Hi, I want a wooden remote-controlled buggy kit for our web shop, an open two-seat off-road car that a ten-year-old builds with a parent and then drives from a phone over Bluetooth. Science museums and gift shops keep asking for one. It needs working head lamps, tail lamps, indicators and a horn. Building it must take no glue and no soldering, and no tools beyond a screwdriver and pliers. It ships flat, so nothing pre-formed in the box. Plan on 2,000 a year, with materials and our labour at €35 a kit or less.

The finished car has to stand on a bookshelf: at most 400 mm long, 190 wide and 190 high, and under 1 kg ready to drive. It runs at 9 V from AA cells, which must come out without tools. On a level hard floor I want at least 0.2 m/s, also in a turn, and it should turn round inside a 1.5 m circle. The underside must clear a 10 mm door strip. Children lean on things and hit table legs, so allow for a 50 N hand on the bonnet or the rear roof, and a 30 N knock straight back on one front wheel. It's a toy, so EN 71-1 applies.

You know the workshop: we laser-cut sheet and pack by hand, with no moulds or presses. Our sheets are 380 x 230 mm, and we can't bend wood tighter than eight times its thickness.

The designer's answer:

## What the numbers ask for

I budget 875 g ready to drive, or 8.6 N on the wheels. The cases that size the car are:

- Level running. With waxed wooden bearings (friction taken as 0.25) of 8.5 mm radius and 80 mm wheels, torque is 0.25 × 8.6 × 8.5 + 0.03 × 8.6 × 40 = 29 N mm, about 0.03 N m, before the extra friction from the wheels' overhang.
- A 50 N hand on either roof, which must reach the wheels without resting on a thin skin.
- A 30 N knock on a front wheel, which also tries to turn the steering.

## Flat sheet that locks together

| Choice | Taken | Rejected, and why |
|---|---|---|
| Structure | 3 mm birch plywood, tabs and spring latches | 4 mm: roughly 500 g of the budget is wood, so a third more adds about 170 g and uses up the margin to 1 kg |
| Cutting | Laser | Cutting dies: 75 wooden shapes need 75 outlines, and slots could not follow each batch's thickness |
| Rear drive | One gearmotor on a solid axle | One per wheel: a third gearmotor with the steering, against the €35 |
| Gear ratio | 1:120 | 1:48: at 0.5 A it gives 0.06 × 48/120 = 0.024 N m, below the 0.03 needed |
| Steering | The same gearmotor with an angle sensor | Driving against end stops: the motor stalls at every full turn |
| Curved covers | 1.5 mm slit skin with flat liners | 3 mm skin: its 24 mm inside radius touches the battery holder |

The floor is one piece, 350 × 152 mm, so it fits our sheet and carries both bumpers. Slots that have to grip are 0.1 mm tighter than their tabs. That works only with sheets sorted to ±0.1 mm and slots set per batch on a test comb. Latches have 0.3 mm barbs on fingers freed by slits.

## A driven axle made of strips

The rear gearmotor stands upright through a window in the floor, with its double-ended shaft on the axle line. Wheels fixed directly to that shaft would put the car's weight on it. Instead, each rear wheel has a half axle with two frame bearings, and the gearmotor only supplies torque. The floor window stops it from turning.

A half axle is two slotted strips forming a cross. Its forked end enters two coupling discs, which slide on the shaft's flats. Pressed-on discs make a round 17 mm journal in a 17.35 mm hole, and thrust faces leave 0.4 mm of end play.

The gearmotor gives 0.06 N m at 0.5 A and 0.155 N m at the driver's 1.1 A limit. Unloaded it turns at 80 rpm; at 0.03 N m it turns at 80 × (1 − 0.03/0.175) = 66 rpm, or 0.28 m/s. With no differential, the rear tyres scrub in turns. I estimate 0.055 N m at full lock, which leaves 55 rpm and 0.23 m/s.

## Steering inside the front wheels

Each front wheel runs in a small plywood box that pivots 45 mm from the car's middle. A 12 mm crank moves a tie bar between the two. Swinging the crank 30° turns the inner wheel about 21° and the outer 19°, because the steering arms point inward.

The wheelbase is 192 mm, so the turning radius at the rear axle's middle is 192/tan 20° = 528 mm. The outer bumper corner sweeps √(604² + 255²) = 656 mm, a 1.31 m circle.

For steering at a standstill, I take 4.3 N on the front tyres, friction of 0.8 and the 28 mm wheel offset: 96 N mm. Over the arm's shortest lever of 15 mm that is 6.4 N in the bar, so the crank needs at most 0.08 N m against 0.155 available.

Two small magnets on the shaft swing under a Hall sensor on the motor board, so the controller holds the angle and returns to centre. They are ferrite, because EN 71-1 limits the strength of magnets a child could swallow.

## Covers that fold on the kitchen table

Bonnet and rear cover ship flat and fold cold along rows of slits. At eight times thickness, a 1.5 mm skin may bend to a 12 mm inside radius. We glue 1.5 mm liners on the flat areas, so everything except the hinges is 3 mm thick and the builder needs no glue.

A spine under the bonnet runs from the lamp carrier to the windscreen. Taking 50 N alone, it sees about 36 N/mm² at its worst section. Two ribs under the rear roof pass a hand's load to the battery shelf.

## Pieces and how we make them

| Pieces | Material and process | What the process asks |
|---|---|---|
| Floor, axle boxes, body panels | 3 mm plywood, laser | Flat outlines, tabs, slots |
| Wheels, axle strips, discs, steering | 3 mm plywood, laser | Thickness built from layers; wax on running faces |
| Hub washers, windscreen, roll hoop | 3 mm plywood, laser | Face grain along the webs or posts |
| Cover skins and liners | 1.5 mm plywood, laser, glued flat | Slit hinges, at least 12 mm inside radius |
| Motor board and two lamp boards | FR4, soldered before packing | Keyed sockets on the motor board, leads soldered to the lamp boards |

Bought in: two identical gearmotors, controller, Bluetooth module, speaker, LEDs, the boards' other components (not drawn), switch with two push-on terminals, battery holder, cells and fused snap lead, sockets and plugs, magnets, dowels, six M3 screws with lock nuts, and four rubber bands as tyres.

## Power and leads

Six AA cells give 9 V. Motor power is pulsed down to 6 V, and logic has its own 5 V regulator. A resettable fuse sits at the battery snap. Tail leads run through the closed centre console, and no lead crosses a moving joint.

## Building it and changing cells

1. Build wheels, front corners and rear half axles, waxing as you go.
2. Dowel the steering gearmotor to the floor and press on its crank.
3. Fit both axles from below, then latch in bulkheads and lower plates.
4. Add electronics, nose, tail and cockpit; plug in and test.
5. Add hoop, seat, windscreen, folded covers and mudguards.
6. Slide in the shelf and battery; close with gate and spoiler.

For new cells, the spoiler slides back, the gate lifts out and the holder slides out.

## Check against the brief

| Target | Verdict |
|---|---|
| 400 × 190 × 190 mm | Met: 350 × 165 × about 167 with the wheels straight, about 181 wide at full lock |
| Under 1 kg | Met on the 875 g budget; weigh the first car |
| 9 V, AA cells out without tools | Met: 6 × 1.5 V = 9 V; spoiler, gate and holder come out by hand |
| 0.2 m/s, also turning | To be tested: 0.28 straight, 0.23 at full lock, both estimates without the wheels' overhang, whose friction could bring the turn below 0.2. Add it to the torque sum before release; if the turn then falls short, the bearings must move closer to the wheels |
| 1.5 m turning circle | To be tested: 1.31 m by geometry, but the solid rear axle pushes the car wide |
| Clear a 10 mm strip | Met: 13.4 mm under the front latches |
| 50 N on either roof | To be tested: bonnet spine and rear half axles are the critical pieces |
| 30 N wheel knock | Not met as drawn: the crank sees 30 × 28/17.5 × 12 = 576 N mm, over three times the gearmotor's stall torque, so gears may slip or break. Before release, the steering needs a sprung link that carries its 0.08 N m but yields below the 0.175 N m stall torque, and firm stops that catch the knuckles before a wheel strikes the floor; a front wheel must then take the knock. The drawing doesn't yet have the sprung link or the stops |
| No glue or soldering; screwdriver and pliers | Met for the structure: press fits, latches and six M3 screws. We must also solder the motor and speaker leads before packing |
| Ships flat | Met: all wood is packed flat |
| Lamps, indicators, horn, Bluetooth | Parts provided; the controller's software and the phone app aren't shown yet and must be ready before these can be tested |
| EN 71-1 | To be tested, magnets included |
| 2,000 a year without moulds or presses | Laser-cut wood suits it; cutting time to be tested |
| €35 | Not costed; one gearmotor type, laser-cut sheet and rubber-band tyres serve it, but materials and labour must be added up before we commit |

Trade-offs I accept:

- At full lock the inner wheel passes the floor by only about 2.5 mm, and by about 1 mm with all play taken up.
- Each front wheel has one bearing plate, so it can lean about 1° (0.4 mm of play across a 23 mm disc).
- The two motor plugs are alike and can be swapped; the throttle would then drive the steering past its range. This one stays open: the steering needs a plug that fits only its own socket.
- The battery holder has no catch of its own and slides out if the car is tipped with the gate open.
- The power button under the tail is the only hard stop.
- The motors have no noise capacitors, so radio interference needs an early measurement.

design.py (build123d, millimetres) builds the pieces and their assembly, and ends with product, the parts list, where each made piece names the folder of its shop programs. Its other words: bodies: what moves as one, the first standing still; joins: how the copies of a body hold; joints: a tree, each at 0 in the pose drawn; loops: pins that close a linkage; rolls: how it runs on the floor; cables: drawn only; order: each copy with the way it comes from, and how far; show: about six seconds of the product at work; along: threaded on before the wire is fixed; yearly: how many are made in a year; spec: the ratings, loads, sizes and flows of such a product; drives: what moves each axis. Part 1 of 3:

FILE: design.py
"""EcoBot Buggy: a plywood kit car with a driven rear axle, crank steering and Bluetooth control."""
from math import atan2, cos, degrees, radians, sin, tan

from build123d import *


# Sizes are those of the body: x from the front axle to the tail, y to the car's right, z up from the top of the floor.
# An outline is a list of corners (u, v) or (u, v, radius); Via(u, v) is a point on an arc between its neighbours.
# A span is (from, to) along an edge; a latch has its barb at "to".


class Via(tuple):
    def __new__(cls, u, v):
        return super().__new__(cls, (u, v))


# ---- Plywood and fits
PLY = 3                     # sanded sheets, sorted to 0.1 either way; each batch is measured, and its slots are set on a test comb
GRIP = 0.1                  # a slot is so much smaller than its tab
RUN = 0.4                   # room beside what only has to pass
JOURNAL_PLAY = 0.35         # in a waxed wheel bearing
PIVOT_PLAY = 0.25           # in a waxed kingpin or link
SLIDE = 0.25                # beside what a hand slides in
FLOAT = 0.2                 # end play at each of two thrust faces
LEAD = 0.5                  # lead-in on tabs
NOSE = 2.5                  # a latch stands so far out of its slot
BARB, BARB_LAND = 0.3, 0.2  # behind a ramp of 25 degrees
CATCH_PLAY = 0.35           # a barb stands so far behind what it holds, so that it always springs out
SIDES = (-1, 1)             # left, right

# ---- Axles and wheels
WHEELBASE, TRACK = 192, 146
FRONT_AXLE_Z, REAR_AXLE_Z = -23.5, -28
WHEEL_TURN = (3, 3, -17, -17)                   # front left, front right, rear left, rear right
DISC_R, BAND = 38, 2
RING_R, RING_BORE_R = 39, 23
SPOKES = 6
TREAD_TURN, TREAD_W, TREAD_DEPTH = 15, 8, 1.5   # two notches beside each clip
WINDOW_APEX_R, WINDOW_HALF_ANGLE, WINDOW_CORNER = 3.5, 16.5, 2.9
DOUBLER_R, DOUBLER_WINDOW_R = 22.8, 20.7
CLIP_SEAT_R, CLIP_TIP_R, CLIP_HALF, CLIP_BARB, CLIP_PLAY, CLIP_RELIEF_R = 35, 21.5, 8.3, 0.35, 0.15, 0.5
CROSS, CROSS_PASS, HUB_BARB = 11, 12, 0.3       # the strips' width, the slots that pass over their barbs, the barbs
CROSS_SEAT = 13                                 # their width in the bearing; the step down sets its end play
HUB_TIP, HUB_PLAY = 9.5, 0.5                    # from the wheel's middle plane; behind the barbs, for five plies
WASHER_D, WASHER_SLIT, WASHER_RELIEF_R = 18, 0.8, 7.7
JOURNAL_D, THRUST_D = 17, 23
PRONG_FREE, PRONG_GAP = 17, 4
STUB_HEAD = (15, 4.5)                           # across, long
STUB_LAP, REAR_LAP = -11, -20                   # where the two strips' slots meet
COUPLING_D, FORK = 22, (4.5, 8.5)               # the fork's prongs, as radii
COUPLING_SLIP, SHAFT_END_GAP = 0.15, 1          # a coupling slides on the motor's shaft, and passes torque only

# ---- Gearmotor: the yellow right-angle "TT" type of 1:120, shaft along z, motor toward +x
GEARBOX_X, GEARBOX_W, GEARBOX_T, GEARBOX_CORNER = (-11.2, 25.8), 22.4, 18.6, 4
NECK_END, NECK_T = 37, 17
CAN_END, CAN_D, CAN_T = 51.5, 20, 15
CAP_D, CAP_L, TAG_Y, TAG_L = 9, 2, 7, 2.5
SHAFT_D, SHAFT_FLATS, SHAFT_L, FLATS_L = 5.4, 3.7, 37, 8
BOSS_D, BOSS_H = 7.2, 0.7
PEG_X, PEG_D, PEG_H = 11, 4, 2
EAR, EAR_T, EAR_HOLE = 5, 2.5, 2.8
MOUNT_X, MOUNT_Y, MOUNT_D, DOWEL_L = 20.5, 8.75, 3, 24
DRIVE_Y = 23
MOTOR_CHEEK_HALF, MOTOR_LATCH = 17, (0, 13)

# ---- Axle boxes
BOX_H = 41
BULKHEAD_X = (-24, 27, 171, 210)
BULKHEAD_EDGE = [(0, 12.5, 12), (12, 6.7, 14), (25.5, 6.7, 8.5), (25.5, BOX_H / 2), (50, BOX_H / 2)]
BULKHEAD_WAIST = 46.3
BULKHEAD_LATCH = (38.5, 28.5)
LOWER_PLATE_Y, LOWER_PLATE_BULGE = (25, 50.5), 56
CHEEK_HALF, CHEEK_NECK, BOX_TAB = 15, (-9, 9), (-6, 6)
OUTRIGGER_HALF, OUTRIGGER_Y = 16.5, 64.5        # the two level plates that hold a rear wheel's bearing
STRUT_TOP_Y, STRUT_FOOT, STRUT_HEAD = 57, (46, 56), (45.5, 51.5)

# ---- Steering; the knuckle's sizes count from its kingpin, y outward
KINGPIN_Y = 45
KNUCKLE_HALF_H, KINGPIN_HALF, BEARING_HALF = 13.5, 9, 12
BEARING_Y = 14.3
WEB_Y, WEB_TAB = 4, (7, 14)
KINGPIN_W, KINGPIN_BUSH_D, KINGPIN_WASHER_D = 4, 8, 12
KNUCKLE_EDGE = [(18, 17, 3), (9, 20.5, 3), (-9, 20.5, 3), (-13, 14, 4), (-9, -4.5, 3)]
FOOT_HEEL = [(9, -4.5, 2), (10, 3.5, 2), (18, 3.5, 2)]
ARM_X, ARM_Y, ARM_R = 17.5, -4, 6.5             # the arms point inward, so the inner wheel turns further
PIN_W, PIN_HEAD, PIN_FOOT, PIN_SLIT, BUSH_D = 7, (13.5, 2.5), 15, (3, 9), 10.4
PIN_STEP_W = 9.6                                # the step under a pin's bush, which stays inside the tie bar's eye
BAR_W, BAR_EYE_D, BAR_SLOT = 10, 15, (-1.8, 0.6)    # the crank's bush travels from -1 to 0 in the slot
CRANK_Y, CRANK_THROW, CRANK_HUB_D, CRANK_EYE_D = -14, 12, 13, 12
CRANK_SWING, OVERSWING, NOSE_SLOT_R = 30, 8, (5, 16.5)      # the controller's range, and the room beyond it for the pin's nose
COLLAR_D = 11                                   # of the crank's collar and the sensor arm's eyes
SENSOR_R, SENSOR_HALF_ANGLE = 9, 38             # two magnets, one north up and one south up, swing under the motor board's Hall sensor
SENSOR_MAGNET = (6, 3)                          # weak ferrite, as EN 71-1 asks of a toy's magnets that a child could swallow

# ---- Floor
BONNET_HALF, BOX_HALF, FLOOR_HALF = 51, 52, 76
FLOOR_EDGE = [(-82, 22, 120), (-75, 55, 50), (-63, FLOOR_HALF, 6), (-51, FLOOR_HALF, 5), (-48, BONNET_HALF), (47.5, BONNET_HALF),
              (51, FLOOR_HALF, 4), (141, FLOOR_HALF, 6), (143.5, 58, 3), (240, 58, 3), (243, FLOOR_HALF, 4), (262.5, FLOOR_HALF, 4), (268, 22, 200)]
BUMPER_SLOT = [(-75.5, 6), (-68.5, 15), (-68.5, 53), (-73.5, 39, 25), (-75.5, 21, 60)]
STEP_SLOT = [(61, 56), (131.5, 56), (130, 63, 3), (62.5, 63, 1.5)]

# ---- Nose
GRILLE_X = -60.5
NOSE_FOOT = [(61, 0), (61, 13, 12), (57.5, 19, 4), (BONNET_HALF, 19)]
GRILLE_TOP = [(BONNET_HALF, 39.3, 7.5), (0, 30.3, 150)]
GRILLE_BARS, BAR_PITCH, BAR_STEP, LOUVRE_W = 3, 5.7, 1.4, 3.3
LOUVRE = ((6.5, 3.5), (20, 4.3), (33, 6))
GRILLE_BROW = [(1.5, 25.7), Via(5, 24), (6.3, 21), Via(16, 21.3), (26, 22.4), Via(25.8, 25), (27.3, 27.4), Via(15, 26.2)]
HEAD_LAMP, HEAD_LAMP_R = (34, 27), 3
FRONT_BLINKER, FRONT_BLINKER_R = (41, 28.3), 4.3
FORMER_HORN = [(BONNET_HALF, 43.5, 11), (35, 43.5)]
GRILLE_TAB, FORMER_TAB, FRONT_CARRIER_TAB, LIP_TAB = (43.5, 51), (24, 36), (6, 16), (7, 26)
GUSSET_L, GUSSET_H, GUSSET_TOP, GUSSET_PEG, GUSSET_TAB = 16, 20, 8.5, (13.5, 20), (-72, -65)

# ---- Bonnet and rear cover
# They are packed flat, and the builder folds their living hinges cold. Slits this fine and a bend this tight are beyond the shop in 3 mm, so each
#   is a slit skin, on which the works glue three liners; all but the hinges is then one solid sheet of 3 mm
SKIN, BEND_R = PLY / 2, 13.5
SLIT_ROWS, SLIT_BRIDGE, SLIT_W, SLIT_END_W, SLIT_TAPER = 11, 10, 1.1, 0.6, 9
BONNET_AT, BONNET_SLOPE = (-56, 42.3), 5        # a point of its top, and its rise
BONNET_SLITS = (5, 31, 5)                       # first centre, pitch, slits in a row
BONNET_TABS = ((-17, -7), (50, 58))
LIP_L, LIP_HALF = 7.5, (33.5, 27.5)
VENT, VENT_X, VENT_PITCH, VENTS = [(0, 7.5), (4, 7.5), (4, 23), (13, 32.5), (8.5, 32.5), (0, 23.5)], 88.5, 9.7, 3
SEAM = 0.3
SPINE_Z, SPINE_TAB = 33.5, (37.5, 43.5)         # its seat in the lamp carrier, and its tab up the windscreen's face
COVER_Z, COVER_SLITS = 63.5, (10.4, 33, 2)
COVER_TAB, COVER_LATCH = (177, 183), (244.5, 232)
GUARD_X, GUARD_Z = (-42, 150), 21.5
GUARD_EDGE = [(0, 0), (3, 8, 12), (8.5, 14.3, 8), (78, 22.5, 9), (78, 0)]
GUARD_LATCH, GUARD_NOTCH = (39.5, 57.5), 7.8

# ---- Windscreen (heights along its face) and dash
SCREEN_X, SCREEN_LEAN = 63, 11.5
SCREEN_FOOT = 0.65
SCREEN_EDGE = [(55.5, SCREEN_FOOT), (60, 28, 150), (60, 55), Via(65.5, 50.7), (72, 49), Via(78.3, 50.8), (81, 55.5), Via(79.5, 59.5), (75.5, 61),
               (60, 61), (57.5, 80, 120), (53, 103.3, 19), (0, 98, 260)]
SCREEN_WINDOW = [(50, 60.5), (44, 94, 9), (0, 88.8, 240)]
SCREEN_ARCH = (43, 35)                          # half width, height
LAP_H, LAP_RELIEF = 31, (0.8, 9)
DASH_S, DASH_L, DASH_HALF = 44, 25, (55.5, 52)
DASH_END_X, DASH_PANEL_X = 99, 93.3
DASH_LATCH, DASH_PEG, DASH_TAB, DASH_PANEL_TAB = (86.5, 74.5), (8.5, 15.5), (14, 30), (14.5, 21.3)

# ---- Cab
CONSOLE_HALF, CONSOLE_H = 11, 13
CONSOLE_FEET, CONSOLE_NOTCHES = ((104, 114), (134, 144)), ((100, 114), (128, 145))
RIB_X, RIB_TAB, CONSOLE_TAB = 118, (6.5, 10.5), (-5, 5)
DUCT = (6.5, 9.5)                               # half width and height of the leads' way, which passes a five-way plug
SUPPORT_X, SUPPORT_TAB = 150, (12.5, 19.3)
CAB_X, CAB_SHOULDER, CAB_TOP_X, CAB_H, CAB_LATCH = 143.5, 50, 166, 63.3, (153, 165)
SEAT_Z, SEAT_EAR_X, SEAT_TAB = 35.3, 158, (19, 29)
SEAT_FRONT = [(CAB_X, 42), (137, 40, 4.5), (137, 5, 5), (145, 5), Via(150, 0)]
HOOP_X = 172
HOOP_EDGE = [(56, 0), (60.3, 30, 150), (60.5, 66, 150), (54, 99.7, 16)]
HOOP_WINDOW = [(9.3, CAB_H), (10.7, 78, 3.5), (37.6, 78, 3.5), (39.3, CAB_H), (53, CAB_H), (47.3, 93.3, 9), (0, 88, 300)]
HOOP_TAB, HOOP_NOTCH = (12, 22), (26, 41)

# ---- Tail
TAIL_X, TAIL_LATCH, BACKING_TAB, REAR_CARRIER_TAB = 254, (12, 24), (34, 44), (-8, 8)
TAIL_EDGE_X, TAIL_WAIST = 255, (253, 13)
TAIL_LAMP_WINDOW = [(17, 17), (26.5, 22.8, 6), (43, 22.8, 2), (37.5, 15.3, 1), (29.5, 15.3, 2), (24, 11.8, 5)]
TAIL_SCOOP, TAIL_PLATE = ((23.5, 16), 22.3), (30, 5.7, 9.2)
TAIL_LAMPS, REAR_BLINKER, REAR_BLINKER_D = ((33, 19.3), (24.5, 16.9)), (41.3, 8), 8.5
SHELF_Z, SHELF_END_X, SHELF_SLOT_X, SHELF_EAR_X, SHELF_TAB = 29.5, 257.3, 231, 233.5, (33, 44)
POST_X, FIN_LAP_X, FIN_END_X, FIN_Z = 229, 238, 250, 68.3
SPOILER_Z, SPOILER_END_X, SPOILER_HALF = 61.7, 254.5, (61.5, 55.5)
DETENT, DETENT_L = 0.4, 2                       # a bump in each of the spoiler's slots springs the post outward, and drops into a notch
GATE_X, GATE_LEAN, GATE_STEPS, GATE_HALF = 247.2, 7, (0.4, 6.5, 16.5, 29), 57.5

# ---- Electrics, all under the covers
BOARD_T = 1.6
SCREW_HOLE, HEAD_HOLE, LAMP_SCREW_L, BOARD_SCREW_L = 3.2, 6.2, 10, 14
LED_D, LED_FLANGE_D, LED_H, LED_LEGS, LED_PITCH, LEG_HOLE = 5, 5.8, 8.6, 4, 2.54, 0.9
# lamp boards: half width, lower and upper edge, screw, the middle of the lead's pads as (y, z), and its cores
FRONT_LAMPS = dict(half=46, z=(6, 33), screw=(41.5, 11), pads=(11.5, 29), cores=4)
REAR_LAMPS = dict(half=46, z=(3, 25), screw=(13, 17.2), pads=(0, 8), cores=5)
PAD_WINDOW, PAD_PITCH, PAD_HOLE = 4, 3.6, 0.6
LEG_X, LEG_HALF, LEG_TAB = (-37, 50), 30, (14, 24)
CARRIER_EDGE = [(-41, 33, 3), (-4, 33, 3), (0, 44, 3), (63, 44, 3)]
MAIN_X, MAIN_SIZE, MAIN_SCREW_Y, SPACER_SIZE = 38, (54, 86), 38, (48, 9)
HEADER_PITCH, HEADER_HOLE, HEADER_H, PIN_SIDE = 2.54, 1, 2.5, 0.64
CONTROLLER_AT, CONTROLLER_SIZE, CONTROLLER_ROWS, CONTROLLER_PINS = (-3, -16), (18, 33), 15.24, 12
RADIO_AT, RADIO_SIZE, RADIO_PINS = (-3, 4), (15.5, 27), 4
# JST sockets, side entry: pitch, wall beside the outer pin, from the pins to the back and to the mouth, height, pin, its hole
JST = {"XH": dict(pitch=2.5, wall=2.45, back=2.2, mouth=9.2, high=6.1, pin=0.64, hole=1),
       "PH": dict(pitch=2, wall=1.95, back=0.6, mouth=6.25, high=4.8, pin=0.5, hole=0.75)}
PLUG_OUT = 2
# sockets on the motor board: series, poles, which edge (-1 front, 1 rear), y; the battery's plug enters no socket but its own
SOCKETS = {"drive": ("XH", 2, 1, 13), "steering": ("XH", 2, -1, 25), "battery": ("XH", 3, 1, -13), "speaker": ("PH", 2, -1, -2),
           "front lamps": ("PH", FRONT_LAMPS["cores"], -1, FRONT_LAMPS["pads"][0]), "rear lamps": ("PH", REAR_LAMPS["cores"], 1, 0)}
SPEAKER_AT, SPEAKER_D, SPEAKER_H, MAGNET_D, MAGNET_H = (-22, -11), 28, 3, 16, 3
BUTTON_AT, BUTTON_D, BUTTON_L, BUTTON_TAG_Y, BUTTON_TAG_L = (230, -28), 12, 14, 2.5, 6
TAG, FLAG, FLAG_BARREL = (2.8, 0.5), (4, 2.2, 9), (2, 8, 7.5)                      # DIN 46244 tab; its receptacle; the barrel's diameter, reach and height
SPEAKER_TAB, SPEAKER_BAR = (14.3, 18.5), 5
CELL_D, CELL_L, CELL_BAY, CELLS, CELL_PITCH = 14.3, 50.3, 14.6, 6, 15                 # IEC R6 (AA)
HOLDER_X, HOLDER_SIZE, HOLDER_WALL, HOLDER_LIP = 189, (58, 92, 16), 1.3, 0.5
STUD_PITCH, STUD_D, STUD_CUP_D, STUD_H = 12.7, 5.7, 8.3, 3.2                        # the snap studs of IEC 6LR61 (PP3)
SNAP_AT, SNAP_SIZE, FUSE_SIZE = (11, 9.6), (3.5, 26, 12.5), (3, 12, 7)
LEAD_NOTCH = ((-25.5, -17.5), 8)                                                    # across, deep
ROOF_RIB_X, ROOF_RIB_TAB, CRADLE_END_X = 175.5, (178, HOLDER_X - 3), 225
ROOF_RIB_Y = (-2 * CELL_PITCH, 2 * CELL_PITCH)                                      # over the webs between the cells
WIRE_D, CORE_D = 1.3, 1                                                             # leads of motors and battery, and of the lamps

# ---- Sizes that follow from those above
TYRE_R = DISC_R + BAND
BOX_Z = -PLY - BOX_H                            # top of the lower plates
FORMER_X = GRILLE_X + PLY
BONNET_X = FORMER_X + PLY
CRANK_X = ARM_X - CRANK_THROW
ARM_Z = FRONT_AXLE_Z + KNUCKLE_HALF_H
COLLAR_Z = (GEARBOX_T - SHAFT_L) / 2 + FLATS_L  # the steering shaft's lower shoulder
SENSOR_Z = GEARBOX_T - COLLAR_Z                 # its upper one
CRANK_Z = COLLAR_Z - PLY                        # top of the crank's two layers
LINK_BUSH_Z, CRANK_BUSH_Z = ARM_Z - PLY, CRANK_Z - 3 * PLY      # the pins' bushes lie against arm and crank
BAR_Z = CRANK_BUSH_Z - RUN
BAR_HALF = KINGPIN_Y + ARM_Y
BEARING_W = KINGPIN_Y + BEARING_Y - TRACK / 2   # w counts outward from a wheel's middle plane
SHOULDER_W = BEARING_W - FLOAT - PLY            # where the inner thrust disc stops
STEP_W = BEARING_W + PLY + FLOAT                # and the outer one
THROAT_Y = [DRIVE_Y + s * (SHAFT_L / 2 + SHAFT_END_GAP) for s in SIDES]     # of the half axles' forks
THROAT_W = [s * y - TRACK / 2 for s, y in zip(SIDES, THROAT_Y)]
CHEEK_Y = THROAT_Y[1] - PLY
OUTRIGGER_Z = REAR_AXLE_Z + KNUCKLE_HALF_H      # underside of the upper plate
MOUNT_AT = [(CRANK_X + s * MOUNT_Y, CRANK_Y + MOUNT_X) for s in SIDES]
COVER_X = HOOP_X + PLY
SHELF_TOP = SHELF_Z + PLY
MAIN_Z = GEARBOX_T + 2 * PLY
FLAG_Z = -PLY + BUTTON_L + LEAD
CELL_Z = HOLDER_WALL + CELL_BAY / 2
CELL_Y = [(k - (CELLS - 1) / 2) * CELL_PITCH for k in range(CELLS)]


def leaning(x, z, angle):
    """A plane across the car that leans back; its y runs up its face, its z toward the tail."""
    return Plane((x, 0, z), x_dir=(0, 1, 0), z_dir=(cos(radians(angle)), 0, -sin(radians(angle))))


SCREEN = leaning(SCREEN_X, 0, SCREEN_LEAN)
GATE = leaning(GATE_X, SHELF_TOP, GATE_LEAN)
DASH = Plane(SCREEN.from_local_coords((0, DASH_S, PLY)), x_dir=SCREEN.z_dir, z_dir=SCREEN.y_dir)
BONNET_TOP = Plane((BONNET_AT[0], 0, BONNET_AT[1])).rotated((0, -BONNET_SLOPE, 0))
COVER_TOP = Plane((COVER_X, 0, COVER_Z))


def seen(plane, *local):
    """A point of a plane, seen from the side: (x, z)."""
    point = plane.from_local_coords(local)
    return point.X, point.Z


def bonnet_z(x, depth):
    """Height at x of the line that lies so deep under the bonnet's top."""
    return BONNET_AT[1] + (x - BONNET_AT[0]) * tan(radians(BONNET_SLOPE)) - depth / cos(radians(BONNET_SLOPE))


def bonnet_end(depth):
    """Where that line ends at the windscreen: (x, z)."""
    foot, lean = SCREEN_X - SEAM, tan(radians(SCREEN_LEAN))
    z = bonnet_z(foot, depth) / (1 - lean * tan(radians(BONNET_SLOPE)))
    return foot + z * lean, z


# ---- Sketching: outlines, tabs, slots and latches

def moved(points, change):
    return [Via(*change(*p)) if isinstance(p, Via) else (*change(*p[:2]), *p[2:]) for p in points]


def both(half, axis=0):
    """A half outline and its mirror image, in which coordinate 0 or 1 changes sign."""
    other = moved([p for p in reversed(half) if p[axis] != 0], lambda u, v: (u, -v) if axis else (-u, v))
    return [*half, *other]


def contour(points):
    """The closed line through an outline's corners."""
    run = []
    for before, here, after in zip([points[-1], *points], points, [*points[1:], points[0]]):
        if len(here) == 2:
            run.append(here if isinstance(here, Via) else Vector(here))
            continue
        corner, radius = Vector(here[:2]), here[2]
        a, b = ((Vector(*p[:2]) - corner).normalized() for p in (before, after))
        half = radians(a.get_angle(b)) / 2
        middle = corner + (a + b).normalized() * (radius / sin(half) - radius)
        run += [corner + a * radius / tan(half), Via(middle.X, middle.Y), corner + b * radius / tan(half)]
    edges = []
    for before, here, after in zip([run[-1], *run], run, [*run[1:], run[0]]):
        if isinstance(here, Via):
            edges.append(Edge.make_three_point_arc(before, tuple(here), after))
        elif not isinstance(after, Via) and (after - here).length > 1e-6:
            edges.append(Edge.make_line(here, after))
    return Wire(edges)


def outline(points):
    add(Face(contour(points)))


def opening(points):
    add(Face(contour(points)), mode=Mode.SUBTRACT)


def box(us, vs, less=0):
    (u0, u1), (v0, v1), d = sorted(us), sorted(vs), less / 2
    return [(u0 + d, v0 + d), (u1 - d, v0 + d), (u1 - d, v1 - d), (u0 + d, v1 - d)]


def ply(start, way=1):
    """The span that a plate takes up."""
    return start, start + way * PLY


def on(side, span):
    return side * span[0], side * span[1]


def slot(us, vs):
    opening(box(us, vs, GRIP))


def holes(d, *centres):
    with Locations(*centres):
        Circle(d / 2, mode=Mode.SUBTRACT)


def pairs(*points):
    return [(side * u, v) for u, v in points for side in SIDES]


def from_edge(level, toward):
    """Turns (along the edge, into the piece) into the sketch's coordinates, for a tab that points that way."""
    return {"down": lambda u, v: (u, level + v), "up": lambda u, v: (u, level - v),
            "left": lambda u, v: (level + v, u), "right": lambda u, v: (level - v, u)}[toward]


def tab(span, level, toward="down", length=PLY):
    a, b = sorted(span)
    outline(moved([(a, 0), (a, LEAD - length), (a + LEAD, -length), (b - LEAD, -length), (b, LEAD - length), (b, 0)], from_edge(level, toward)))


# A latch is a tab whose end is a barbed finger, freed by a wide and a thin slit; u counts from the barb's side.
LATCH_TIP = -PLY - NOSE
LATCH_GAP = [(-5.6, 0), (-5.6, LATCH_TIP - 1), (-4.1, LATCH_TIP - 1), (-4.1, 0)]
STRAIGHT_SLITS = ([*LATCH_GAP[1:3], (-4.1, 11), Via(-4.85, 13.1), (-5.6, 11)],
                  [(0, 0), (1, 0), (0.6, 10.3, 2), (2.5, 12), Via(2.6, 12.7), (1.8, 12.7), (-0.4, 10.7, 3)])
SLANTED_SLIT = [*LATCH_GAP[:3], (-4.1, -0.3, 3), (3.3, 7.2), Via(4.4, 9.3), (2.3, 8.2)]
THIN_SLIT = [(0, 0), (1.1, 0), (7.3, 5.7), Via(7.3, 6.2), (6.8, 6.3)]
HOOKED_SLIT = [(0, 0), (1.1, 0), (7.6, 6), (10, 6), Via(10.4, 6.4), (10, 6.8), (7.3, 6.8)]
LATCH_RELIEF = (5, 0.7)


def latch(span, level, toward="down", slits=(SLANTED_SLIT, HOOKED_SLIT), relief=True):
    width, way, edge = abs(span[1] - span[0]), 1 if span[1] > span[0] else -1, from_edge(level, toward)
    place = lambda u, v: edge(span[1] + way * u, v)
    catch = -PLY - CATCH_PLAY
    outline(moved([(-width, 0), (-width, catch - LEAD), (LEAD * 3 * relief - width, LATCH_TIP), (-0.6, LATCH_TIP), (BARB, catch - BARB_LAND), (BARB, catch), (0, catch), (0, 0)], place))
    for slit in slits:
        opening(moved(slit, place))
    if relief:
        opening(moved(box((-width - LATCH_RELIEF[0], -width), (0, LATCH_RELIEF[1])), place))


def cross_hole(length=CROSS_PASS):
    for turn in (0, 90):
        Rectangle(length, PLY - GRIP, rotation=turn, mode=Mode.SUBTRACT)


def shaft_hole(play=-GRIP):
    """Fits the gearmotor's double-flat shaft."""
    r, flat = (SHAFT_D + play) / 2, (SHAFT_FLATS + play) / 2
    opening(both([Via(r, 0), ((r * r - flat * flat) ** 0.5, flat), (-(r * r - flat * flat) ** 0.5, flat), Via(-r, 0)], 1))


def pin_hole(x=0, y=0):
    """A link pin takes the tie bar's thrust on its broad faces."""
    slot((x - PIN_W / 2, x + PIN_W / 2), ply(y - PLY / 2))


def duct():
    opening(both([(DUCT[0], -1), (DUCT[0], DUCT[1], 3)]))


def turned(point, angle):
    p = Vector(*point).rotate(Axis.Z, angle)
    return p.X, p.Y


# ---- Floor and axle boxes

def make_floor():
    with BuildPart() as part:
        with BuildSketch():
            outline(both(FLOOR_EDGE, 1))
            for s in SIDES:
                for window in (BUMPER_SLOT, STEP_SLOT):
                    opening(moved(window, lambda x, y: (x, s * y)))
                across = [(GRILLE_X, GRILLE_TAB), (FORMER_X, FORMER_TAB), (BONNET_X, FRONT_CARRIER_TAB), (HOOP_X, HOOP_TAB), (TAIL_X - PLY, BACKING_TAB),
                          (TAIL_X, TAIL_LATCH), *((x, BULKHEAD_LATCH) for x in BULKHEAD_X), *((x, LEG_TAB) for x in LEG_X)]
                for x, span in across:
                    slot(ply(x), on(s, span))
                along = [(BONNET_TABS[1], BONNET_HALF), (DASH_LATCH, BONNET_HALF), *((span, CONSOLE_HALF) for span in CONSOLE_FEET),
                         *((span, BOX_HALF) for span in (CAB_LATCH, COVER_TAB, COVER_LATCH)), ([WHEELBASE + x for x in BOX_TAB], CHEEK_Y + PLY)]
                for span, y in along:
                    slot(span, on(s, ply(y, -1)))
                slot(BONNET_TABS[0], on(s, (BONNET_HALF - PLY, BONNET_HALF + 1)))
                holes(KINGPIN_BUSH_D + PIVOT_PLAY, (0, s * KINGPIN_Y))
                slot(ply(WHEELBASE - PLY / 2), on(s, STRUT_HEAD))
            # seat of the motor cheek, and the window that keeps the drive motor from turning
            slot((WHEELBASE - MOTOR_LATCH[1], WHEELBASE + MOTOR_LATCH[1]), ply(THROAT_Y[0]))
            with Locations((WHEELBASE, DRIVE_Y)):
                Rectangle(GEARBOX_W + RUN, GEARBOX_T + 1, mode=Mode.SUBTRACT)
            slot(GUSSET_TAB, ply(-PLY / 2))
            slot(ply(TAIL_X - 2 * PLY), REAR_CARRIER_TAB)
            holes(BUTTON_D, BUTTON_AT)
            # the steering gearmotor's peg and dowels, and room for the crank's collar and its pin's nose
            holes(PEG_D - GRIP, (CRANK_X, CRANK_Y + PEG_X))
            holes(MOUNT_D - GRIP, *MOUNT_AT)
            holes(COLLAR_D + 1, (CRANK_X, CRANK_Y))
            inner, outer = (turned((r, PLY / 2), CRANK_SWING + OVERSWING) for r in NOSE_SLOT_R)
            with Locations((CRANK_X, CRANK_Y)):
                opening(both([inner, outer, Via(Vector(outer).length, 0)], 1))
        extrude(amount=PLY)
    return part.part


def make_bulkhead():
    with BuildPart() as part:
        with BuildSketch():
            outline(both(both([*BULKHEAD_EDGE, Via(BULKHEAD_WAIST, 0)], 1)))
            for s in SIDES:
                latch(on(s, BULKHEAD_LATCH), BOX_H / 2, "up", STRAIGHT_SLITS)
                latch(on(s, BULKHEAD_LATCH), -BOX_H / 2, "down", STRAIGHT_SLITS)
        extrude(amount=PLY)
    return part.part


def lower_plate(first, second, lobe):
    """Ties the feet of two bulkheads together; the lobe is its outer edge between them, from rear to front."""
    (inner, outer), front, rear = LOWER_PLATE_Y, first - PLY, second + 2 * PLY
    outline([(front, inner, 1), (rear, inner, 1), (rear, outer, 1), *lobe, (front, outer, 1)])
    for x in (first, second):
        slot(ply(x), BULKHEAD_LATCH)


def make_front_lower_plate():
    (first, second), outer = BULKHEAD_X[:2], LOWER_PLATE_Y[1]
    with BuildPart() as part:
        with BuildSketch():
            lower_plate(first, second, [(second, outer, 4), (second - 9, LOWER_PLATE_BULGE, 12), (first + PLY + 9, LOWER_PLATE_BULGE, 12), (first + PLY, outer, 4)])
            holes(KINGPIN_BUSH_D + PIVOT_PLAY, (0, KINGPIN_Y))
        extrude(amount=PLY)
    return part.part


def make_rear_lower_plate():
    with BuildPart() as part:
        with BuildSketch():
            lower_plate(*(x - WHEELBASE for x in BULKHEAD_X[2:]), both([(OUTRIGGER_HALF, LOWER_PLATE_Y[1], 1), (OUTRIGGER_HALF, OUTRIGGER_Y, 4)]))
            slot(BOX_TAB, ply(CHEEK_Y))
            slot(BOX_TAB, ply(KINGPIN_Y + BEARING_Y))
        extrude(amount=PLY)
    return part.part


def make_axle_cheek():
    """Its neck holds the axle plate; the right one is also the inner bearing of its half axle."""
    bottom, top = BOX_Z - REAR_AXLE_Z, -PLY - REAR_AXLE_Z
    with BuildPart() as part:
        with BuildSketch():
            outline(box((-CHEEK_HALF, CHEEK_HALF), (bottom, KNUCKLE_HALF_H)))
            tab(BOX_TAB, bottom)
            tab(CHEEK_NECK, KNUCKLE_HALF_H, "up", top - KNUCKLE_HALF_H)
            tab(BOX_TAB, top, "up")
            holes(COUPLING_D + JOURNAL_PLAY, (0, 0))
        extrude(amount=PLY)
    return part.part


def make_motor_cheek():
    """The left half axle's inner bearing, beside the motor."""
    top = -PLY - REAR_AXLE_Z
    with BuildPart() as part:
        with BuildSketch():
            outline(both([Via(0, -CHEEK_HALF), (CHEEK_HALF, 0), (MOTOR_CHEEK_HALF, top / 3, 10), (MOTOR_CHEEK_HALF, top)]))
            for s in SIDES:
                latch(on(s, MOTOR_LATCH), top, "up", STRAIGHT_SLITS, relief=False)
            holes(COUPLING_D + JOURNAL_PLAY, (0, 0))
        extrude(amount=PLY)
    return part.part


def bearing_plate(half, bottom):
    """A wheel's bearing, between two level plates."""
    with BuildPart() as part:
        with BuildSketch():
            outline(box((-half, half), (bottom, KNUCKLE_HALF_H)))
            tab(BOX_TAB, bottom)
            tab(BOX_TAB, KNUCKLE_HALF_H, "up")
            holes(JOURNAL_D + JOURNAL_PLAY, (0, 0))
        extrude(amount=PLY)
    return part.part


def make_rear_bearing_plate():
    return bearing_plate(OUTRIGGER_HALF - LEAD, BOX_Z - REAR_AXLE_Z)


def make_axle_plate():
    """Holds the head of a rear bearing plate."""
    with BuildPart() as part:
        with BuildSketch():
            outline(both([(OUTRIGGER_HALF, CHEEK_Y - PLY, 2), (OUTRIGGER_HALF, OUTRIGGER_Y, 4)]))
            slot(CHEEK_NECK, ply(CHEEK_Y))
            slot(ply(-PLY / 2), STRUT_FOOT)
            slot(BOX_TAB, ply(KINGPIN_Y + BEARING_Y))
        extrude(amount=PLY)
    return part.part


def make_axle_strut():
    """Sets the floor down on a rear bearing plate."""
    inner, outer, foot = CHEEK_Y + PLY, KINGPIN_Y + BEARING_Y + PLY, OUTRIGGER_Z + PLY
    with BuildPart() as part:
        with BuildSketch():
            outline([(inner, foot), (outer, foot), (outer, foot + PLY), (STRUT_TOP_Y, -PLY), (inner, -PLY)])
            tab(STRUT_FOOT, foot)
            tab(STRUT_HEAD, -PLY, "up")
        extrude(amount=PLY)
    return part.part


# ---- Wheels and axles

def spoke_windows(radius):
    rim = radius * cos(radians(WINDOW_HALF_ANGLE))
    half = (rim - WINDOW_APEX_R) * tan(radians(WINDOW_HALF_ANGLE))
    with PolarLocations(0, SPOKES, start_angle=180 / SPOKES):
        opening(both([(WINDOW_APEX_R, 0, WINDOW_CORNER), (rim, half), Via(Vector(rim, half).length, 0)], 1))


def clip_notches():
    with PolarLocations(0, SPOKES):
        slot((CLIP_SEAT_R, RING_R + 1), ply(-PLY / 2))


def make_wheel_disc():
    with BuildPart() as part:
        with BuildSketch():
            Circle(DISC_R)
            spoke_windows(RING_BORE_R + 1)
            clip_notches()
            cross_hole()
        extrude(amount=PLY)
    return part.part


def make_rim_ring():
    with BuildPart() as part:
        with BuildSketch():
            Circle(RING_R)
            Circle(RING_BORE_R, mode=Mode.SUBTRACT)
            clip_notches()
            for s in SIDES:
                with PolarLocations(RING_R, SPOKES, start_angle=s * TREAD_TURN):
                    opening(both([(-TREAD_DEPTH, TREAD_W / 2), (TREAD_DEPTH, TREAD_W / 2 + TREAD_DEPTH)], 1))
        extrude(amount=PLY)
    return part.part


def make_rim_clip():
    """Straddles the disc and both rings, and hooks into the rings' bore; x is the wheel's radius."""
    jaw, catch, back = 1.5 * PLY - GRIP / 2, RING_BORE_R - CLIP_PLAY, DISC_R - 0.1
    seat, r = CLIP_SEAT_R + GRIP / 2, CLIP_RELIEF_R
    with BuildPart() as part:
        with BuildSketch():
            outline(both([(back, jaw), Via(back - 2, CLIP_HALF - 1), (back - 6, CLIP_HALF), Via(CLIP_TIP_R + 5, CLIP_HALF - 0.7), (CLIP_TIP_R, jaw + 1),
                          (CLIP_TIP_R, jaw + GRIP), (catch - BARB_LAND, jaw - CLIP_BARB), (catch, jaw - CLIP_BARB), (catch, jaw),
                          (seat - 2 * r, jaw), Via(seat - r, jaw + r), (seat, jaw)], 1))
        extrude(amount=PLY)
    return part.part


def make_spoke_doubler():
    with BuildPart() as part:
        with BuildSketch():
            Circle(DOUBLER_R)
            spoke_windows(DOUBLER_WINDOW_R)
            with PolarLocations(0, SPOKES):
                opening(box((CLIP_TIP_R - RUN, RING_R), ply(-PLY / 2), -2 * RUN))
            cross_hole()
        extrude(amount=PLY)
    return part.part


def make_tyre():
    with BuildPart() as part:
        with BuildSketch():
            Circle(TYRE_R)
            Circle(DISC_R - GRIP / 2, mode=Mode.SUBTRACT)
        extrude(amount=PLY)
    return part.part


def make_hub_washer():
    """Split at one arm of its cross, so that it springs over the barbs."""
    with BuildPart() as part:
        with BuildSketch():
            Circle(WASHER_D / 2)
            cross_hole(CROSS)
            for turn in (0, 90):
                Rectangle(2 * WASHER_RELIEF_R, WASHER_SLIT, rotation=turn, mode=Mode.SUBTRACT)
            opening(box((-WASHER_SLIT / 2, WASHER_SLIT / 2), (0, WASHER_D)))
        extrude(amount=PLY)
    return part.part


def cross_disc(d, hole=CROSS_PASS):
    with BuildPart() as part:
        with BuildSketch():
            Circle(d / 2)
            cross_hole(hole)
        extrude(amount=PLY)
    return part.part


def make_axle_disc():
    return cross_disc(JOURNAL_D)


def make_thrust_disc():
    return cross_disc(THRUST_D)


def make_journal_disc():
    return cross_disc(JOURNAL_D, CROSS_SEAT - GRIP)


def make_inner_thrust_disc():
    return cross_disc(THRUST_D, CROSS_SEAT - GRIP)


def make_coupling_disc():
    """Two sit on a half axle's fork; the one at its throat is also the inner journal."""
    with BuildPart() as part:
        with BuildSketch():
            Circle(COUPLING_D / 2)
            shaft_hole(COUPLING_SLIP)
            with PolarLocations(0, 4):
                slot(FORK, ply(-PLY / 2))
        extrude(amount=PLY)
    return part.part


def axle_strip(root, lap, barbed):
    """One of the two strips of an axle cross; x runs outward from the wheel's middle plane, root is the half outline of its inner end."""
    half, catch, gap = CROSS / 2, 1.5 * PLY + HUB_PLAY, (PLY - GRIP) / 2
    seat = [(SHOULDER_W, CROSS_SEAT / 2), (STEP_W, CROSS_SEAT / 2), (STEP_W, half)]
    if barbed:
        tip = [(catch, half), (catch, half + HUB_BARB), (catch + LEAD, half + HUB_BARB), Via(HUB_TIP - 1.8, half - 1), (HUB_TIP, PRONG_GAP / 2),
               (HUB_TIP - PRONG_FREE, PRONG_GAP / 2), (HUB_TIP - PRONG_FREE - 1, gap), (lap, gap)]
    else:
        tip = [(HUB_TIP, half, 4)]
    with BuildPart() as part:
        with BuildSketch():
            outline(both([*root, *seat, *tip], 1))
            if not barbed:
                opening(box((root[0][0] - 3 * PLY, lap), (-gap, gap)))
        extrude(amount=PLY)
    return part.part


STUB_ROOT = [(SHOULDER_W - STUB_HEAD[1], STUB_HEAD[0] / 2, 3.5), (SHOULDER_W, STUB_HEAD[0] / 2)]


def fork_root(throat):
    """Two prongs that stand in the coupling discs, on either side of the motor's shaft."""
    tip = throat - 2 * PLY
    return [(throat, FORK[0]), (tip + LEAD, FORK[0]), (tip, FORK[0] + LEAD), (tip, FORK[1] - LEAD), (tip + LEAD, FORK[1]), (SHOULDER_W, FORK[1])]


def make_barbed_stub_strip():
    return axle_strip(STUB_ROOT, STUB_LAP, True)


def make_plain_stub_strip():
    return axle_strip(STUB_ROOT, STUB_LAP, False)


def make_long_barbed_strip():
    return axle_strip(fork_root(THROAT_W[0]), 2 * REAR_LAP, True)


def make_long_plain_strip():
    return axle_strip(fork_root(THROAT_W[0]), 2 * REAR_LAP, False)


def make_short_barbed_strip():
    return axle_strip(fork_root(THROAT_W[1]), REAR_LAP, True)


def make_short_plain_strip():
    return axle_strip(fork_root(THROAT_W[1]), REAR_LAP, False)


# ---- Steering

def knuckle_slots():
    slot(BOX_TAB, ply(-PLY / 2))
    slot(BOX_TAB, ply(BEARING_Y))
    slot(ply(BEARING_HALF), WEB_TAB)


def make_knuckle_foot():
    with BuildPart() as part:
        with BuildSketch():
            outline([*KNUCKLE_EDGE, *FOOT_HEEL])
            knuckle_slots()
        extrude(amount=PLY)
    return part.part


def make_knuckle_arm():
    with BuildPart() as part:
        with BuildSketch():
            outline([*KNUCKLE_EDGE, (KINGPIN_HALF, KNUCKLE_EDGE[-1][1], 6), (ARM_X, ARM_Y - ARM_R), Via(ARM_X + ARM_R * cos(radians(45)), ARM_Y - ARM_R * sin(radians(45))),
                     (ARM_X + ARM_R, ARM_Y)])
            knuckle_slots()
            pin_hole(ARM_X, ARM_Y)
        extrude(amount=PLY)
    return part.part


WASHER_SEAT = BOX_H / 2 - FLOAT - PLY           # the kingpin plate's shoulders, from the axle


def make_kingpin_plate():
    with BuildPart() as part:
        with BuildSketch():
            Rectangle(2 * KINGPIN_HALF, 2 * KNUCKLE_HALF_H)
            for s, toward in zip(SIDES, ("down", "up")):
                tab(BOX_TAB, s * KNUCKLE_HALF_H, toward, WASHER_SEAT - KNUCKLE_HALF_H)
                tab((-KINGPIN_W / 2, KINGPIN_W / 2), s * WASHER_SEAT, toward, FLOAT + 2 * PLY + NOSE)
        extrude(amount=PLY)
    return part.part


def make_bearing_plate():
    return bearing_plate(BEARING_HALF, -KNUCKLE_HALF_H)


def make_knuckle_web():
    with BuildPart() as part:
        with BuildSketch():
            outline(box((WEB_Y, BEARING_Y + PLY), (-KNUCKLE_HALF_H, KNUCKLE_HALF_H)))
            tab(WEB_TAB, -KNUCKLE_HALF_H)
            tab(WEB_TAB, KNUCKLE_HALF_H, "up")
        extrude(amount=PLY)
    return part.part


def kingpin_disc(d):
    with BuildPart() as part:
        with BuildSketch():
            Circle(d / 2)
            Rectangle(KINGPIN_W - GRIP, PLY - GRIP, mode=Mode.SUBTRACT)
        extrude(amount=PLY)
    return part.part


def make_kingpin_washer():
    return kingpin_disc(KINGPIN_WASHER_D)


def make_kingpin_bush():
    """Makes a round journal of the kingpin's tab."""
    return kingpin_disc(KINGPIN_BUSH_D)


def make_pin_bush():
    with BuildPart() as part:
        with BuildSketch():
            Circle(BUSH_D / 2)
            pin_hole()
        extrude(amount=PLY)
    return part.part


def snap_pin(step, grip):
    """Two barbed prongs on a foot; their ears lie under the tie bar, their barbs over the plate whose top is "grip" higher.
    The bush sits on a step, and stops the pin against that plate: the step is the tie bar's end play."""
    half, catch, (gap, depth) = PIN_W / 2, grip + CATCH_PLAY, PIN_SLIT
    with BuildPart() as part:
        with BuildSketch():
            outline(both([(half, -PIN_FOOT, 2), (half, -PIN_HEAD[1]), (PIN_HEAD[0] / 2, -PIN_HEAD[1], 1.5), (PIN_HEAD[0] / 2, 0),
                          (PIN_STEP_W / 2, 0), (PIN_STEP_W / 2, step), (half, step), (half, catch),
                          (half + BARB, catch), (half + BARB, catch + BARB_LAND), (half - LEAD, grip + NOSE), (gap / 2, grip + NOSE), (gap / 2, -depth), Via(0, -depth - gap / 2)]))
        extrude(amount=PLY)
    return part.part


def make_link_pin():
    return snap_pin(LINK_BUSH_Z - BAR_Z, ARM_Z + PLY - BAR_Z)


def make_crank_pin():
    return snap_pin(CRANK_BUSH_Z - BAR_Z, CRANK_Z - BAR_Z)


def make_tie_bar():
    with BuildPart() as part:
        with BuildSketch():
            Rectangle(BAR_W, 2 * BAR_HALF)
            with Locations(*((0, s * BAR_HALF) for s in SIDES)):
                Circle(BAR_EYE_D / 2)
                Circle((BUSH_D + PIVOT_PLAY) / 2, mode=Mode.SUBTRACT)
            with Locations((sum(BAR_SLOT) / 2, CRANK_Y)):
                SlotCenterToCenter(BAR_SLOT[1] - BAR_SLOT[0], BAR_EYE_D)
                SlotCenterToCenter(BAR_SLOT[1] - BAR_SLOT[0], BUSH_D + PIVOT_PLAY, mode=Mode.SUBTRACT)
        extrude(amount=PLY)
    return part.part


def egg(a, ra, b, rb):
    """The outline round two circles."""
    a, b = Vector(a), Vector(b)
    along = (b - a).normalized()
    lean = (ra - rb) / (b - a).length
    one, other = (along * lean + along.rotate(Axis.Z, s * 90) * (1 - lean * lean) ** 0.5 for s in SIDES)
    flat = lambda p: (p.X, p.Y)
    return [flat(a + one * ra), flat(b + one * rb), Via(*flat(b + along * rb)), flat(b + other * rb), flat(a + other * ra), Via(*flat(a - along * ra))]


def make_crank():
    with BuildPart() as part:
        with BuildSketch():
            outline(egg((0, 0), CRANK_HUB_D / 2, (CRANK_THROW, 0), CRANK_EYE_D / 2))
            shaft_hole()
            pin_hole(CRANK_THROW)
        extrude(amount=PLY)
    return part.part


def make_crank_collar():
    """Stops on the shaft's shoulder, and keeps the crank clear of the floor."""
    with BuildPart() as part:
        with BuildSketch():
            Circle(COLLAR_D / 2)
            shaft_hole()
        extrude(amount=PLY)
    return part.part


MAGNET_AT = [turned((SENSOR_R, 0), s * SENSOR_HALF_ANGLE) for s in SIDES]


def make_sensor_arm():
    """Sits on the upper end of the steering shaft. With the wheels straight, its magnets' fields cancel at the sensor."""
    with BuildPart() as part:
        with BuildSketch():
            SlotArc(Edge.make_three_point_arc(MAGNET_AT[0], (SENSOR_R, 0), MAGNET_AT[1]), COLLAR_D)
            Circle(CRANK_HUB_D / 2)
            shaft_hole()
            holes(SENSOR_MAGNET[0] - 2 * GRIP, *MAGNET_AT)
        extrude(amount=PLY)
    return part.part


# ---- Nose

def make_grille():
    with BuildPart() as part:
        with BuildSketch():
            outline(both([*NOSE_FOOT, *GRILLE_TOP]))
            for s in SIDES:
                tab(on(s, GRILLE_TAB), 0)
                opening(moved(GRILLE_BROW, lambda y, z: (s * y, z)))
                opening(moved(egg(FRONT_BLINKER, FRONT_BLINKER_R, HEAD_LAMP, HEAD_LAMP_R), lambda y, z: (s * y, z)))
                for k in range(GRILLE_BARS):
                    spine = [(s * (y - k * BAR_STEP * n / 2), z + k * BAR_PITCH) for n, (y, z) in enumerate(LOUVRE)]
                    SlotArc(Edge.make_three_point_arc(*spine), LOUVRE_W, mode=Mode.SUBTRACT)
            slot(ply(-PLY / 2), GUSSET_PEG)
        extrude(amount=PLY)
    return part.part


def make_gusset():
    with BuildPart() as part:
        with BuildSketch():
            outline([(0, 0), (0, GUSSET_H), (-GUSSET_TOP, GUSSET_H), Via(-GUSSET_L + 2, GUSSET_H * 0.55), (-GUSSET_L, 0)])
            tab([x - GRILLE_X for x in GUSSET_TAB], 0, length=PLY + NOSE)
            tab(GUSSET_PEG, 0, "right")
        extrude(amount=PLY)
    return part.part


def make_former():
    seat = bonnet_z(FORMER_X, PLY)
    with BuildPart() as part:
        with BuildSketch():
            outline(both([*NOSE_FOOT, *FORMER_HORN, (FORMER_HORN[-1][0], seat)]))
            for s in SIDES:
                tab(on(s, FORMER_TAB), 0)
                tab(on(s, LIP_TAB), seat, "up", PLY - 1)
            holes(LED_D + RUN, *pairs(HEAD_LAMP, FRONT_BLINKER))
            holes(HEAD_HOLE, *pairs(FRONT_LAMPS["screw"]))
        extrude(amount=PLY)
    return part.part


def lamp_carrier(board, lamps, tabs, top, corner, notch=None):
    """The lamp board lies flat on it, with the LEDs' flanges in its holes."""
    with BuildPart() as part:
        with BuildSketch():
            outline(both([(board["half"] + 1, 0), (board["half"] + 1, top, corner)]))
            for span in tabs:
                tab(span, 0)
            if notch:
                slot(ply(-PLY / 2), (notch, top + 1))
            holes(SCREW_HOLE, *pairs(board["screw"]))
            for s in SIDES:
                for group in lamps:
                    ends = [(s * y, z) for y, z in group]
                    if len(ends) == 1:
                        holes(LED_FLANGE_D + RUN, *ends)
                    else:
                        opening(egg(ends[0], (LED_FLANGE_D + RUN) / 2, ends[1], (LED_FLANGE_D + RUN) / 2))
            with Locations(board["pads"]):
                SlotOverall((board["cores"] - 1) * PAD_PITCH + PAD_WINDOW, PAD_WINDOW, mode=Mode.SUBTRACT)
        extrude(amount=PLY)
    return part.part


def make_front_lamp_carrier():
    return lamp_carrier(FRONT_LAMPS, [(HEAD_LAMP, FRONT_BLINKER)], [on(s, FRONT_CARRIER_TAB) for s in SIDES], SPINE_Z + PLY, 7, SPINE_Z)

def make_rear_lamp_carrier():
    return lamp_carrier(REAR_LAMPS, [TAIL_LAMPS, (REAR_BLINKER,)], [REAR_CARRIER_TAB], SHELF_Z - SLIDE, 4)


# ---- Bonnet and rear cover

def guard_slot(x):
    slot([x + u for u in GUARD_LATCH], ply(GUARD_Z))


def bonnet_side():
    """The flat side, up to where the bend begins, as (x, z)."""
    with BuildSketch() as sketch:
        outline([(BONNET_X, 0), (SCREEN_X - SEAM, 0), bonnet_end(BEND_R), (BONNET_X, bonnet_z(BONNET_X, BEND_R))])
        for span in BONNET_TABS:
            tab(span, 0)
        guard_slot(GUARD_X[0])
    return sketch.sketch


def cover_side():
    """The flat side with the post that carries gate and spoiler, as (x, z)."""
    _, seat, ear, _ = GATE_STEPS
    front, back, lap = -SLIDE / 2, PLY + SLIDE / 2, (SPOILER_Z - SLIDE / 2, SPOILER_Z + PLY + SLIDE / 2)
    post_end = GATE_X + front + (lap[0] - SHELF_TOP) * tan(radians(GATE_LEAN))
    with BuildSketch() as sketch:
        outline([(COVER_X, 0), (TAIL_EDGE_X, 0), Via(*TAIL_WAIST), (TAIL_EDGE_X, SHELF_TOP), (TAIL_EDGE_X, seen(GATE, 0, ear - FLOAT, back)[1], 0.8),
                 seen(GATE, 0, ear - FLOAT, back), seen(GATE, 0, seat, back), seen(GATE, 0, seat, front), (post_end, lap[0]),
                 (FIN_LAP_X, lap[0]), (FIN_LAP_X, lap[1]), (FIN_END_X, lap[1]), (FIN_END_X, FIN_Z, 3.2), (POST_X, FIN_Z, 2.5), (POST_X, COVER_Z - BEND_R), (COVER_X, COVER_Z - BEND_R)])
        tab(COVER_TAB, 0)
        latch(COVER_LATCH, 0)
        guard_slot(GUARD_X[1])
        slot((SHELF_SLOT_X, SHELF_END_X), ply(SHELF_Z))
        opening(box((POST_X - 1, POST_X + DETENT_L), lap))
    return sketch.sketch


def slit_rows(first, pitch, count):
    """The living hinge: for each row its angle from the top, and the outline of each slit as (along the bend, across it)."""
    end = (pitch - SLIT_BRIDGE) / 2
    slit = both(both([(end - SLIT_TAPER, SLIT_W / 2), (end, SLIT_END_W / 2)], 1))
    rows = []
    for row in range(SLIT_ROWS):
        centres = [first + (k - row % 2 / 2) * pitch for k in range(count + row % 2)]
        rows.append((90 * (row + 0.5) / SLIT_ROWS, [moved(slit, lambda u, v: (u + c, v)) for c in centres]))
    return rows


def roof(top, half, start, end):
    """A cover's top with its two bends, as far as the plane "end". The sheet is laid over the room under it, so its cut edge stays square."""
    with BuildPart() as room:
        with BuildSketch(Plane(top.from_local_coords((start, 0, 0)), x_dir=top.y_dir, z_dir=top.x_dir)):
            outline(both([(half - SKIN, -BEND_R), (half - SKIN, -SKIN, BEND_R - SKIN)]))
        extrude(amount=WHEELBASE)
        split(bisect_by=end, keep=Keep.BOTTOM)
    return Solid.thicken(Shell(room.faces().filter_by(lambda face: face.normal_at().dot(top.z_dir) > 0.5)), SKIN)


def slits_and_sides(side, top, half, slits):
    cuts = []
    for angle, row in slit_rows(*slits):
        for s in SIDES:
            face = top.location * Pos(0, s * (half - BEND_R), -BEND_R) * Rot(-s * angle, 0, 0) * Pos(0, 0, BEND_R - SKIN - LEAD)
            cuts += [Solid.extrude(Face(contour(slit)), (0, 0, SKIN + 2 * LEAD)).moved(face) for slit in row]
    add(cuts, mode=Mode.SUBTRACT)
    for y in (SKIN - half, half):
        extrude(Plane.XZ.offset(-y) * side, amount=SKIN, dir=(0, -1, 0))


def bonnet_x(x, depth=SKIN / 2):
    """Distance along the bonnet's top to where the line at that depth passes x."""
    return BONNET_TOP.to_local_coords(Vector(x, 0, bonnet_z(x, depth))).X


def bonnet_lip():
    return both([(bonnet_x(BONNET_X) + 1, LIP_HALF[0]), (bonnet_x(BONNET_X), LIP_HALF[0]), (bonnet_x(BONNET_X - LIP_L), LIP_HALF[1], 2)], 1)


def bonnet_openings():
    """Six vents, and the two slots that grip the former's tabs by their ends."""
    vents = [moved(VENT, lambda x, y: (VENT_X + k * VENT_PITCH + x, s * y)) for k in range(VENTS) for s in SIDES]
    return vents + [box((bonnet_x(FORMER_X) - FLOAT, bonnet_x(BONNET_X) + 3 * FLOAT), on(s, LIP_TAB), GRIP) for s in SIDES]


def make_bonnet():
    side, top = bonnet_side(), roof(BONNET_TOP, BONNET_HALF, -BEND_R, leaning(SCREEN_X - SEAM, 0, SCREEN_LEAN))
    with BuildPart() as part:
        add(top)
        split(bisect_by=Plane.YZ.offset(BONNET_X), keep=Keep.TOP)
        with BuildSketch(BONNET_TOP):
            outline(bonnet_lip())
        extrude(amount=-SKIN)
        with BuildSketch(BONNET_TOP):
            for points in bonnet_openings():
                outline(points)
        extrude(amount=-SKIN, mode=Mode.SUBTRACT)
        slits_and_sides(side, BONNET_TOP, BONNET_HALF, BONNET_SLITS)
    return part.part


COVER_L = POST_X - 2 * SEAM - COVER_X


def make_rear_cover():
    side, top = cover_side(), roof(COVER_TOP, BOX_HALF, 0, Plane.YZ.offset(COVER_X + COVER_L))
    with BuildPart() as part:
        add(top)
        slits_and_sides(side, COVER_TOP, BOX_HALF, COVER_SLITS)
    return part.part


def liner(shape):
    with BuildPart() as part:
        extrude(shape, amount=PLY - SKIN, dir=(0, 0, 1))
    return part.part


def make_bonnet_liner():
    return liner(bonnet_side())


def make_cover_liner():
    return liner(cover_side())


def make_bonnet_roof_liner():
    with BuildSketch() as sketch:
        outline(box((bonnet_x(BONNET_X), bonnet_x(bonnet_end(PLY)[0], PLY)), (BEND_R - BONNET_HALF, BONNET_HALF - BEND_R)))
        outline(bonnet_lip())
        for points in bonnet_openings():
            opening(points)
    return liner(sketch.sketch)


def make_cover_roof_liner():
    with BuildSketch() as sketch:
        outline(box((0, COVER_L), (BEND_R - BOX_HALF, BOX_HALF - BEND_R)))
    return liner(sketch.sketch)


def make_bonnet_spine():
    """Props the bonnet's top against a hand, from the lamp carrier to the windscreen."""
    front, (x, z) = BONNET_X + LEAD, bonnet_end(PLY + FLOAT)
    with BuildPart() as part:
        with BuildSketch():
            outline([(front, SPINE_Z), (front + 2 * PLY, SPINE_Z), seen(SCREEN, 0, SPINE_TAB[0] - 1, 0), (x + SEAM, z), (front, bonnet_z(front, PLY + FLOAT))])
            with Locations(Location(seen(SCREEN, 0, 0, 0), -SCREEN_LEAN)):
                tab(SPINE_TAB, -1, "right", PLY + 1)
        extrude(amount=PLY)
    return part.part


def make_front_mudguard():
    with BuildPart() as part:
        with BuildSketch():
            outline(GUARD_EDGE)
            latch(GUARD_LATCH, 0)
        extrude(amount=PLY)
    return part.part


def make_rear_mudguard():
    with BuildPart() as part:
        with BuildSketch():
            outline(GUARD_EDGE)
            latch(GUARD_LATCH, 0)
            slot(ply(HOOP_X - GUARD_X[1]), (-1, GUARD_NOTCH))
        extrude(amount=PLY)
    return part.part


# ---- Windscreen and dash

def half_lap(side, outer):
    """The slot with which a frame slides down over a side's tongue."""
    inner, edge, wide = outer - PLY + GRIP / 2, outer - GRIP / 2, outer + LAP_RELIEF[0]
    step, top = LAP_H - LAP_RELIEF[1], LAP_H + LAP_RELIEF[0]
    opening(moved([(inner, -1), (edge, -1), (edge, step), (wide, step), (wide, top), (inner, top)], lambda y, z: (side * y, z)))


def make_windscreen():
    with BuildPart() as part:
        with BuildSketch():
            outline(both(SCREEN_EDGE))
            opening(both(SCREEN_WINDOW))
            opening(both([(SCREEN_ARCH[0], 0), (*SCREEN_ARCH, 4)]))
            slot(ply(-PLY / 2), SPINE_TAB)
            for s in SIDES:
                half_lap(s, BONNET_HALF)
                slot(on(s, DASH_TAB), ply(DASH_S))
        extrude(amount=PLY)
    return part.part


def make_dash_top():
    with BuildPart() as part:
        with BuildSketch():
            outline(both([(0, DASH_HALF[0]), Via(DASH_L / 2, DASH_HALF[0] - 0.8), (DASH_L, DASH_HALF[1])], 1))
            for s in SIDES:
                tab(on(s, DASH_TAB), 0, "left")
                slot(DASH_PEG, on(s, ply(BONNET_HALF, -1)))
        extrude(amount=PLY)
    return part.part


def dash_z(x):
    """Height of the dash top's underside."""
    return DASH.origin.Z - (x - DASH.origin.X) * tan(radians(SCREEN_LEAN))


def make_dash_side():
    with BuildPart() as part:
        with BuildSketch():
            outline([(SCREEN_X, 0), (DASH_END_X, 0), (DASH_END_X, dash_z(DASH_END_X)), seen(DASH, 0, 0, 0), seen(SCREEN, 0, LAP_H, PLY), seen(SCREEN, 0, LAP_H, 0)])
            with Locations(Location(seen(DASH, 0, 0, 0), -SCREEN_LEAN)):
                tab(DASH_PEG, -1, "up", PLY + 1)
            latch(DASH_LATCH, 0, slits=(SLANTED_SLIT, THIN_SLIT))
            slot(ply(DASH_PANEL_X), DASH_PANEL_TAB)
        extrude(amount=PLY)
    return part.part


def cross_wall(half, height, span, ends_console=True):
    """Stands across the car between two sides, with a tab in each and a way for the leads."""
    with BuildPart() as part:
        with BuildSketch():
            outline(box((-half, half), (0, height)))
            tab(span, -half, "left")
            tab(span, half, "right")
            duct()
            if ends_console:
                slot(CONSOLE_TAB, ply(CONSOLE_H))
        extrude(amount=PLY)
    return part.part


def make_dash_panel():
    return cross_wall(BONNET_HALF - PLY, dash_z(DASH_PANEL_X + PLY), DASH_PANEL_TAB)


# ---- Cab

CONSOLE_X = (DASH_PANEL_X + PLY, SUPPORT_X)


def make_console_side():
    with BuildPart() as part:
        with BuildSketch():
            outline(box(CONSOLE_X, (0, CONSOLE_H + PLY)))
            for span in CONSOLE_FEET:
                tab(span, 0)
            for span in CONSOLE_NOTCHES:
                slot(span, (CONSOLE_H, CONSOLE_H + PLY + 1))
            slot(ply(RIB_X), RIB_TAB)
        extrude(amount=PLY)
    return part.part


def make_console_rib():
    return cross_wall(CONSOLE_HALF - PLY, CONSOLE_H, RIB_TAB, ends_console=False)


def make_console_top():
    half = CONSOLE_HALF - PLY
    with BuildPart() as part:
        with BuildSketch():
            outline(box(CONSOLE_X, (-half, half)))
            for span in CONSOLE_NOTCHES:
                tab(span, -half)
                tab(span, half, "up")
            tab(CONSOLE_TAB, CONSOLE_X[0], "left")
            tab(CONSOLE_TAB, CONSOLE_X[1], "right")
        extrude(amount=PLY)
    return part.part


def make_seat_support():
    return cross_wall(BOX_HALF - PLY, SEAT_Z, SUPPORT_TAB)
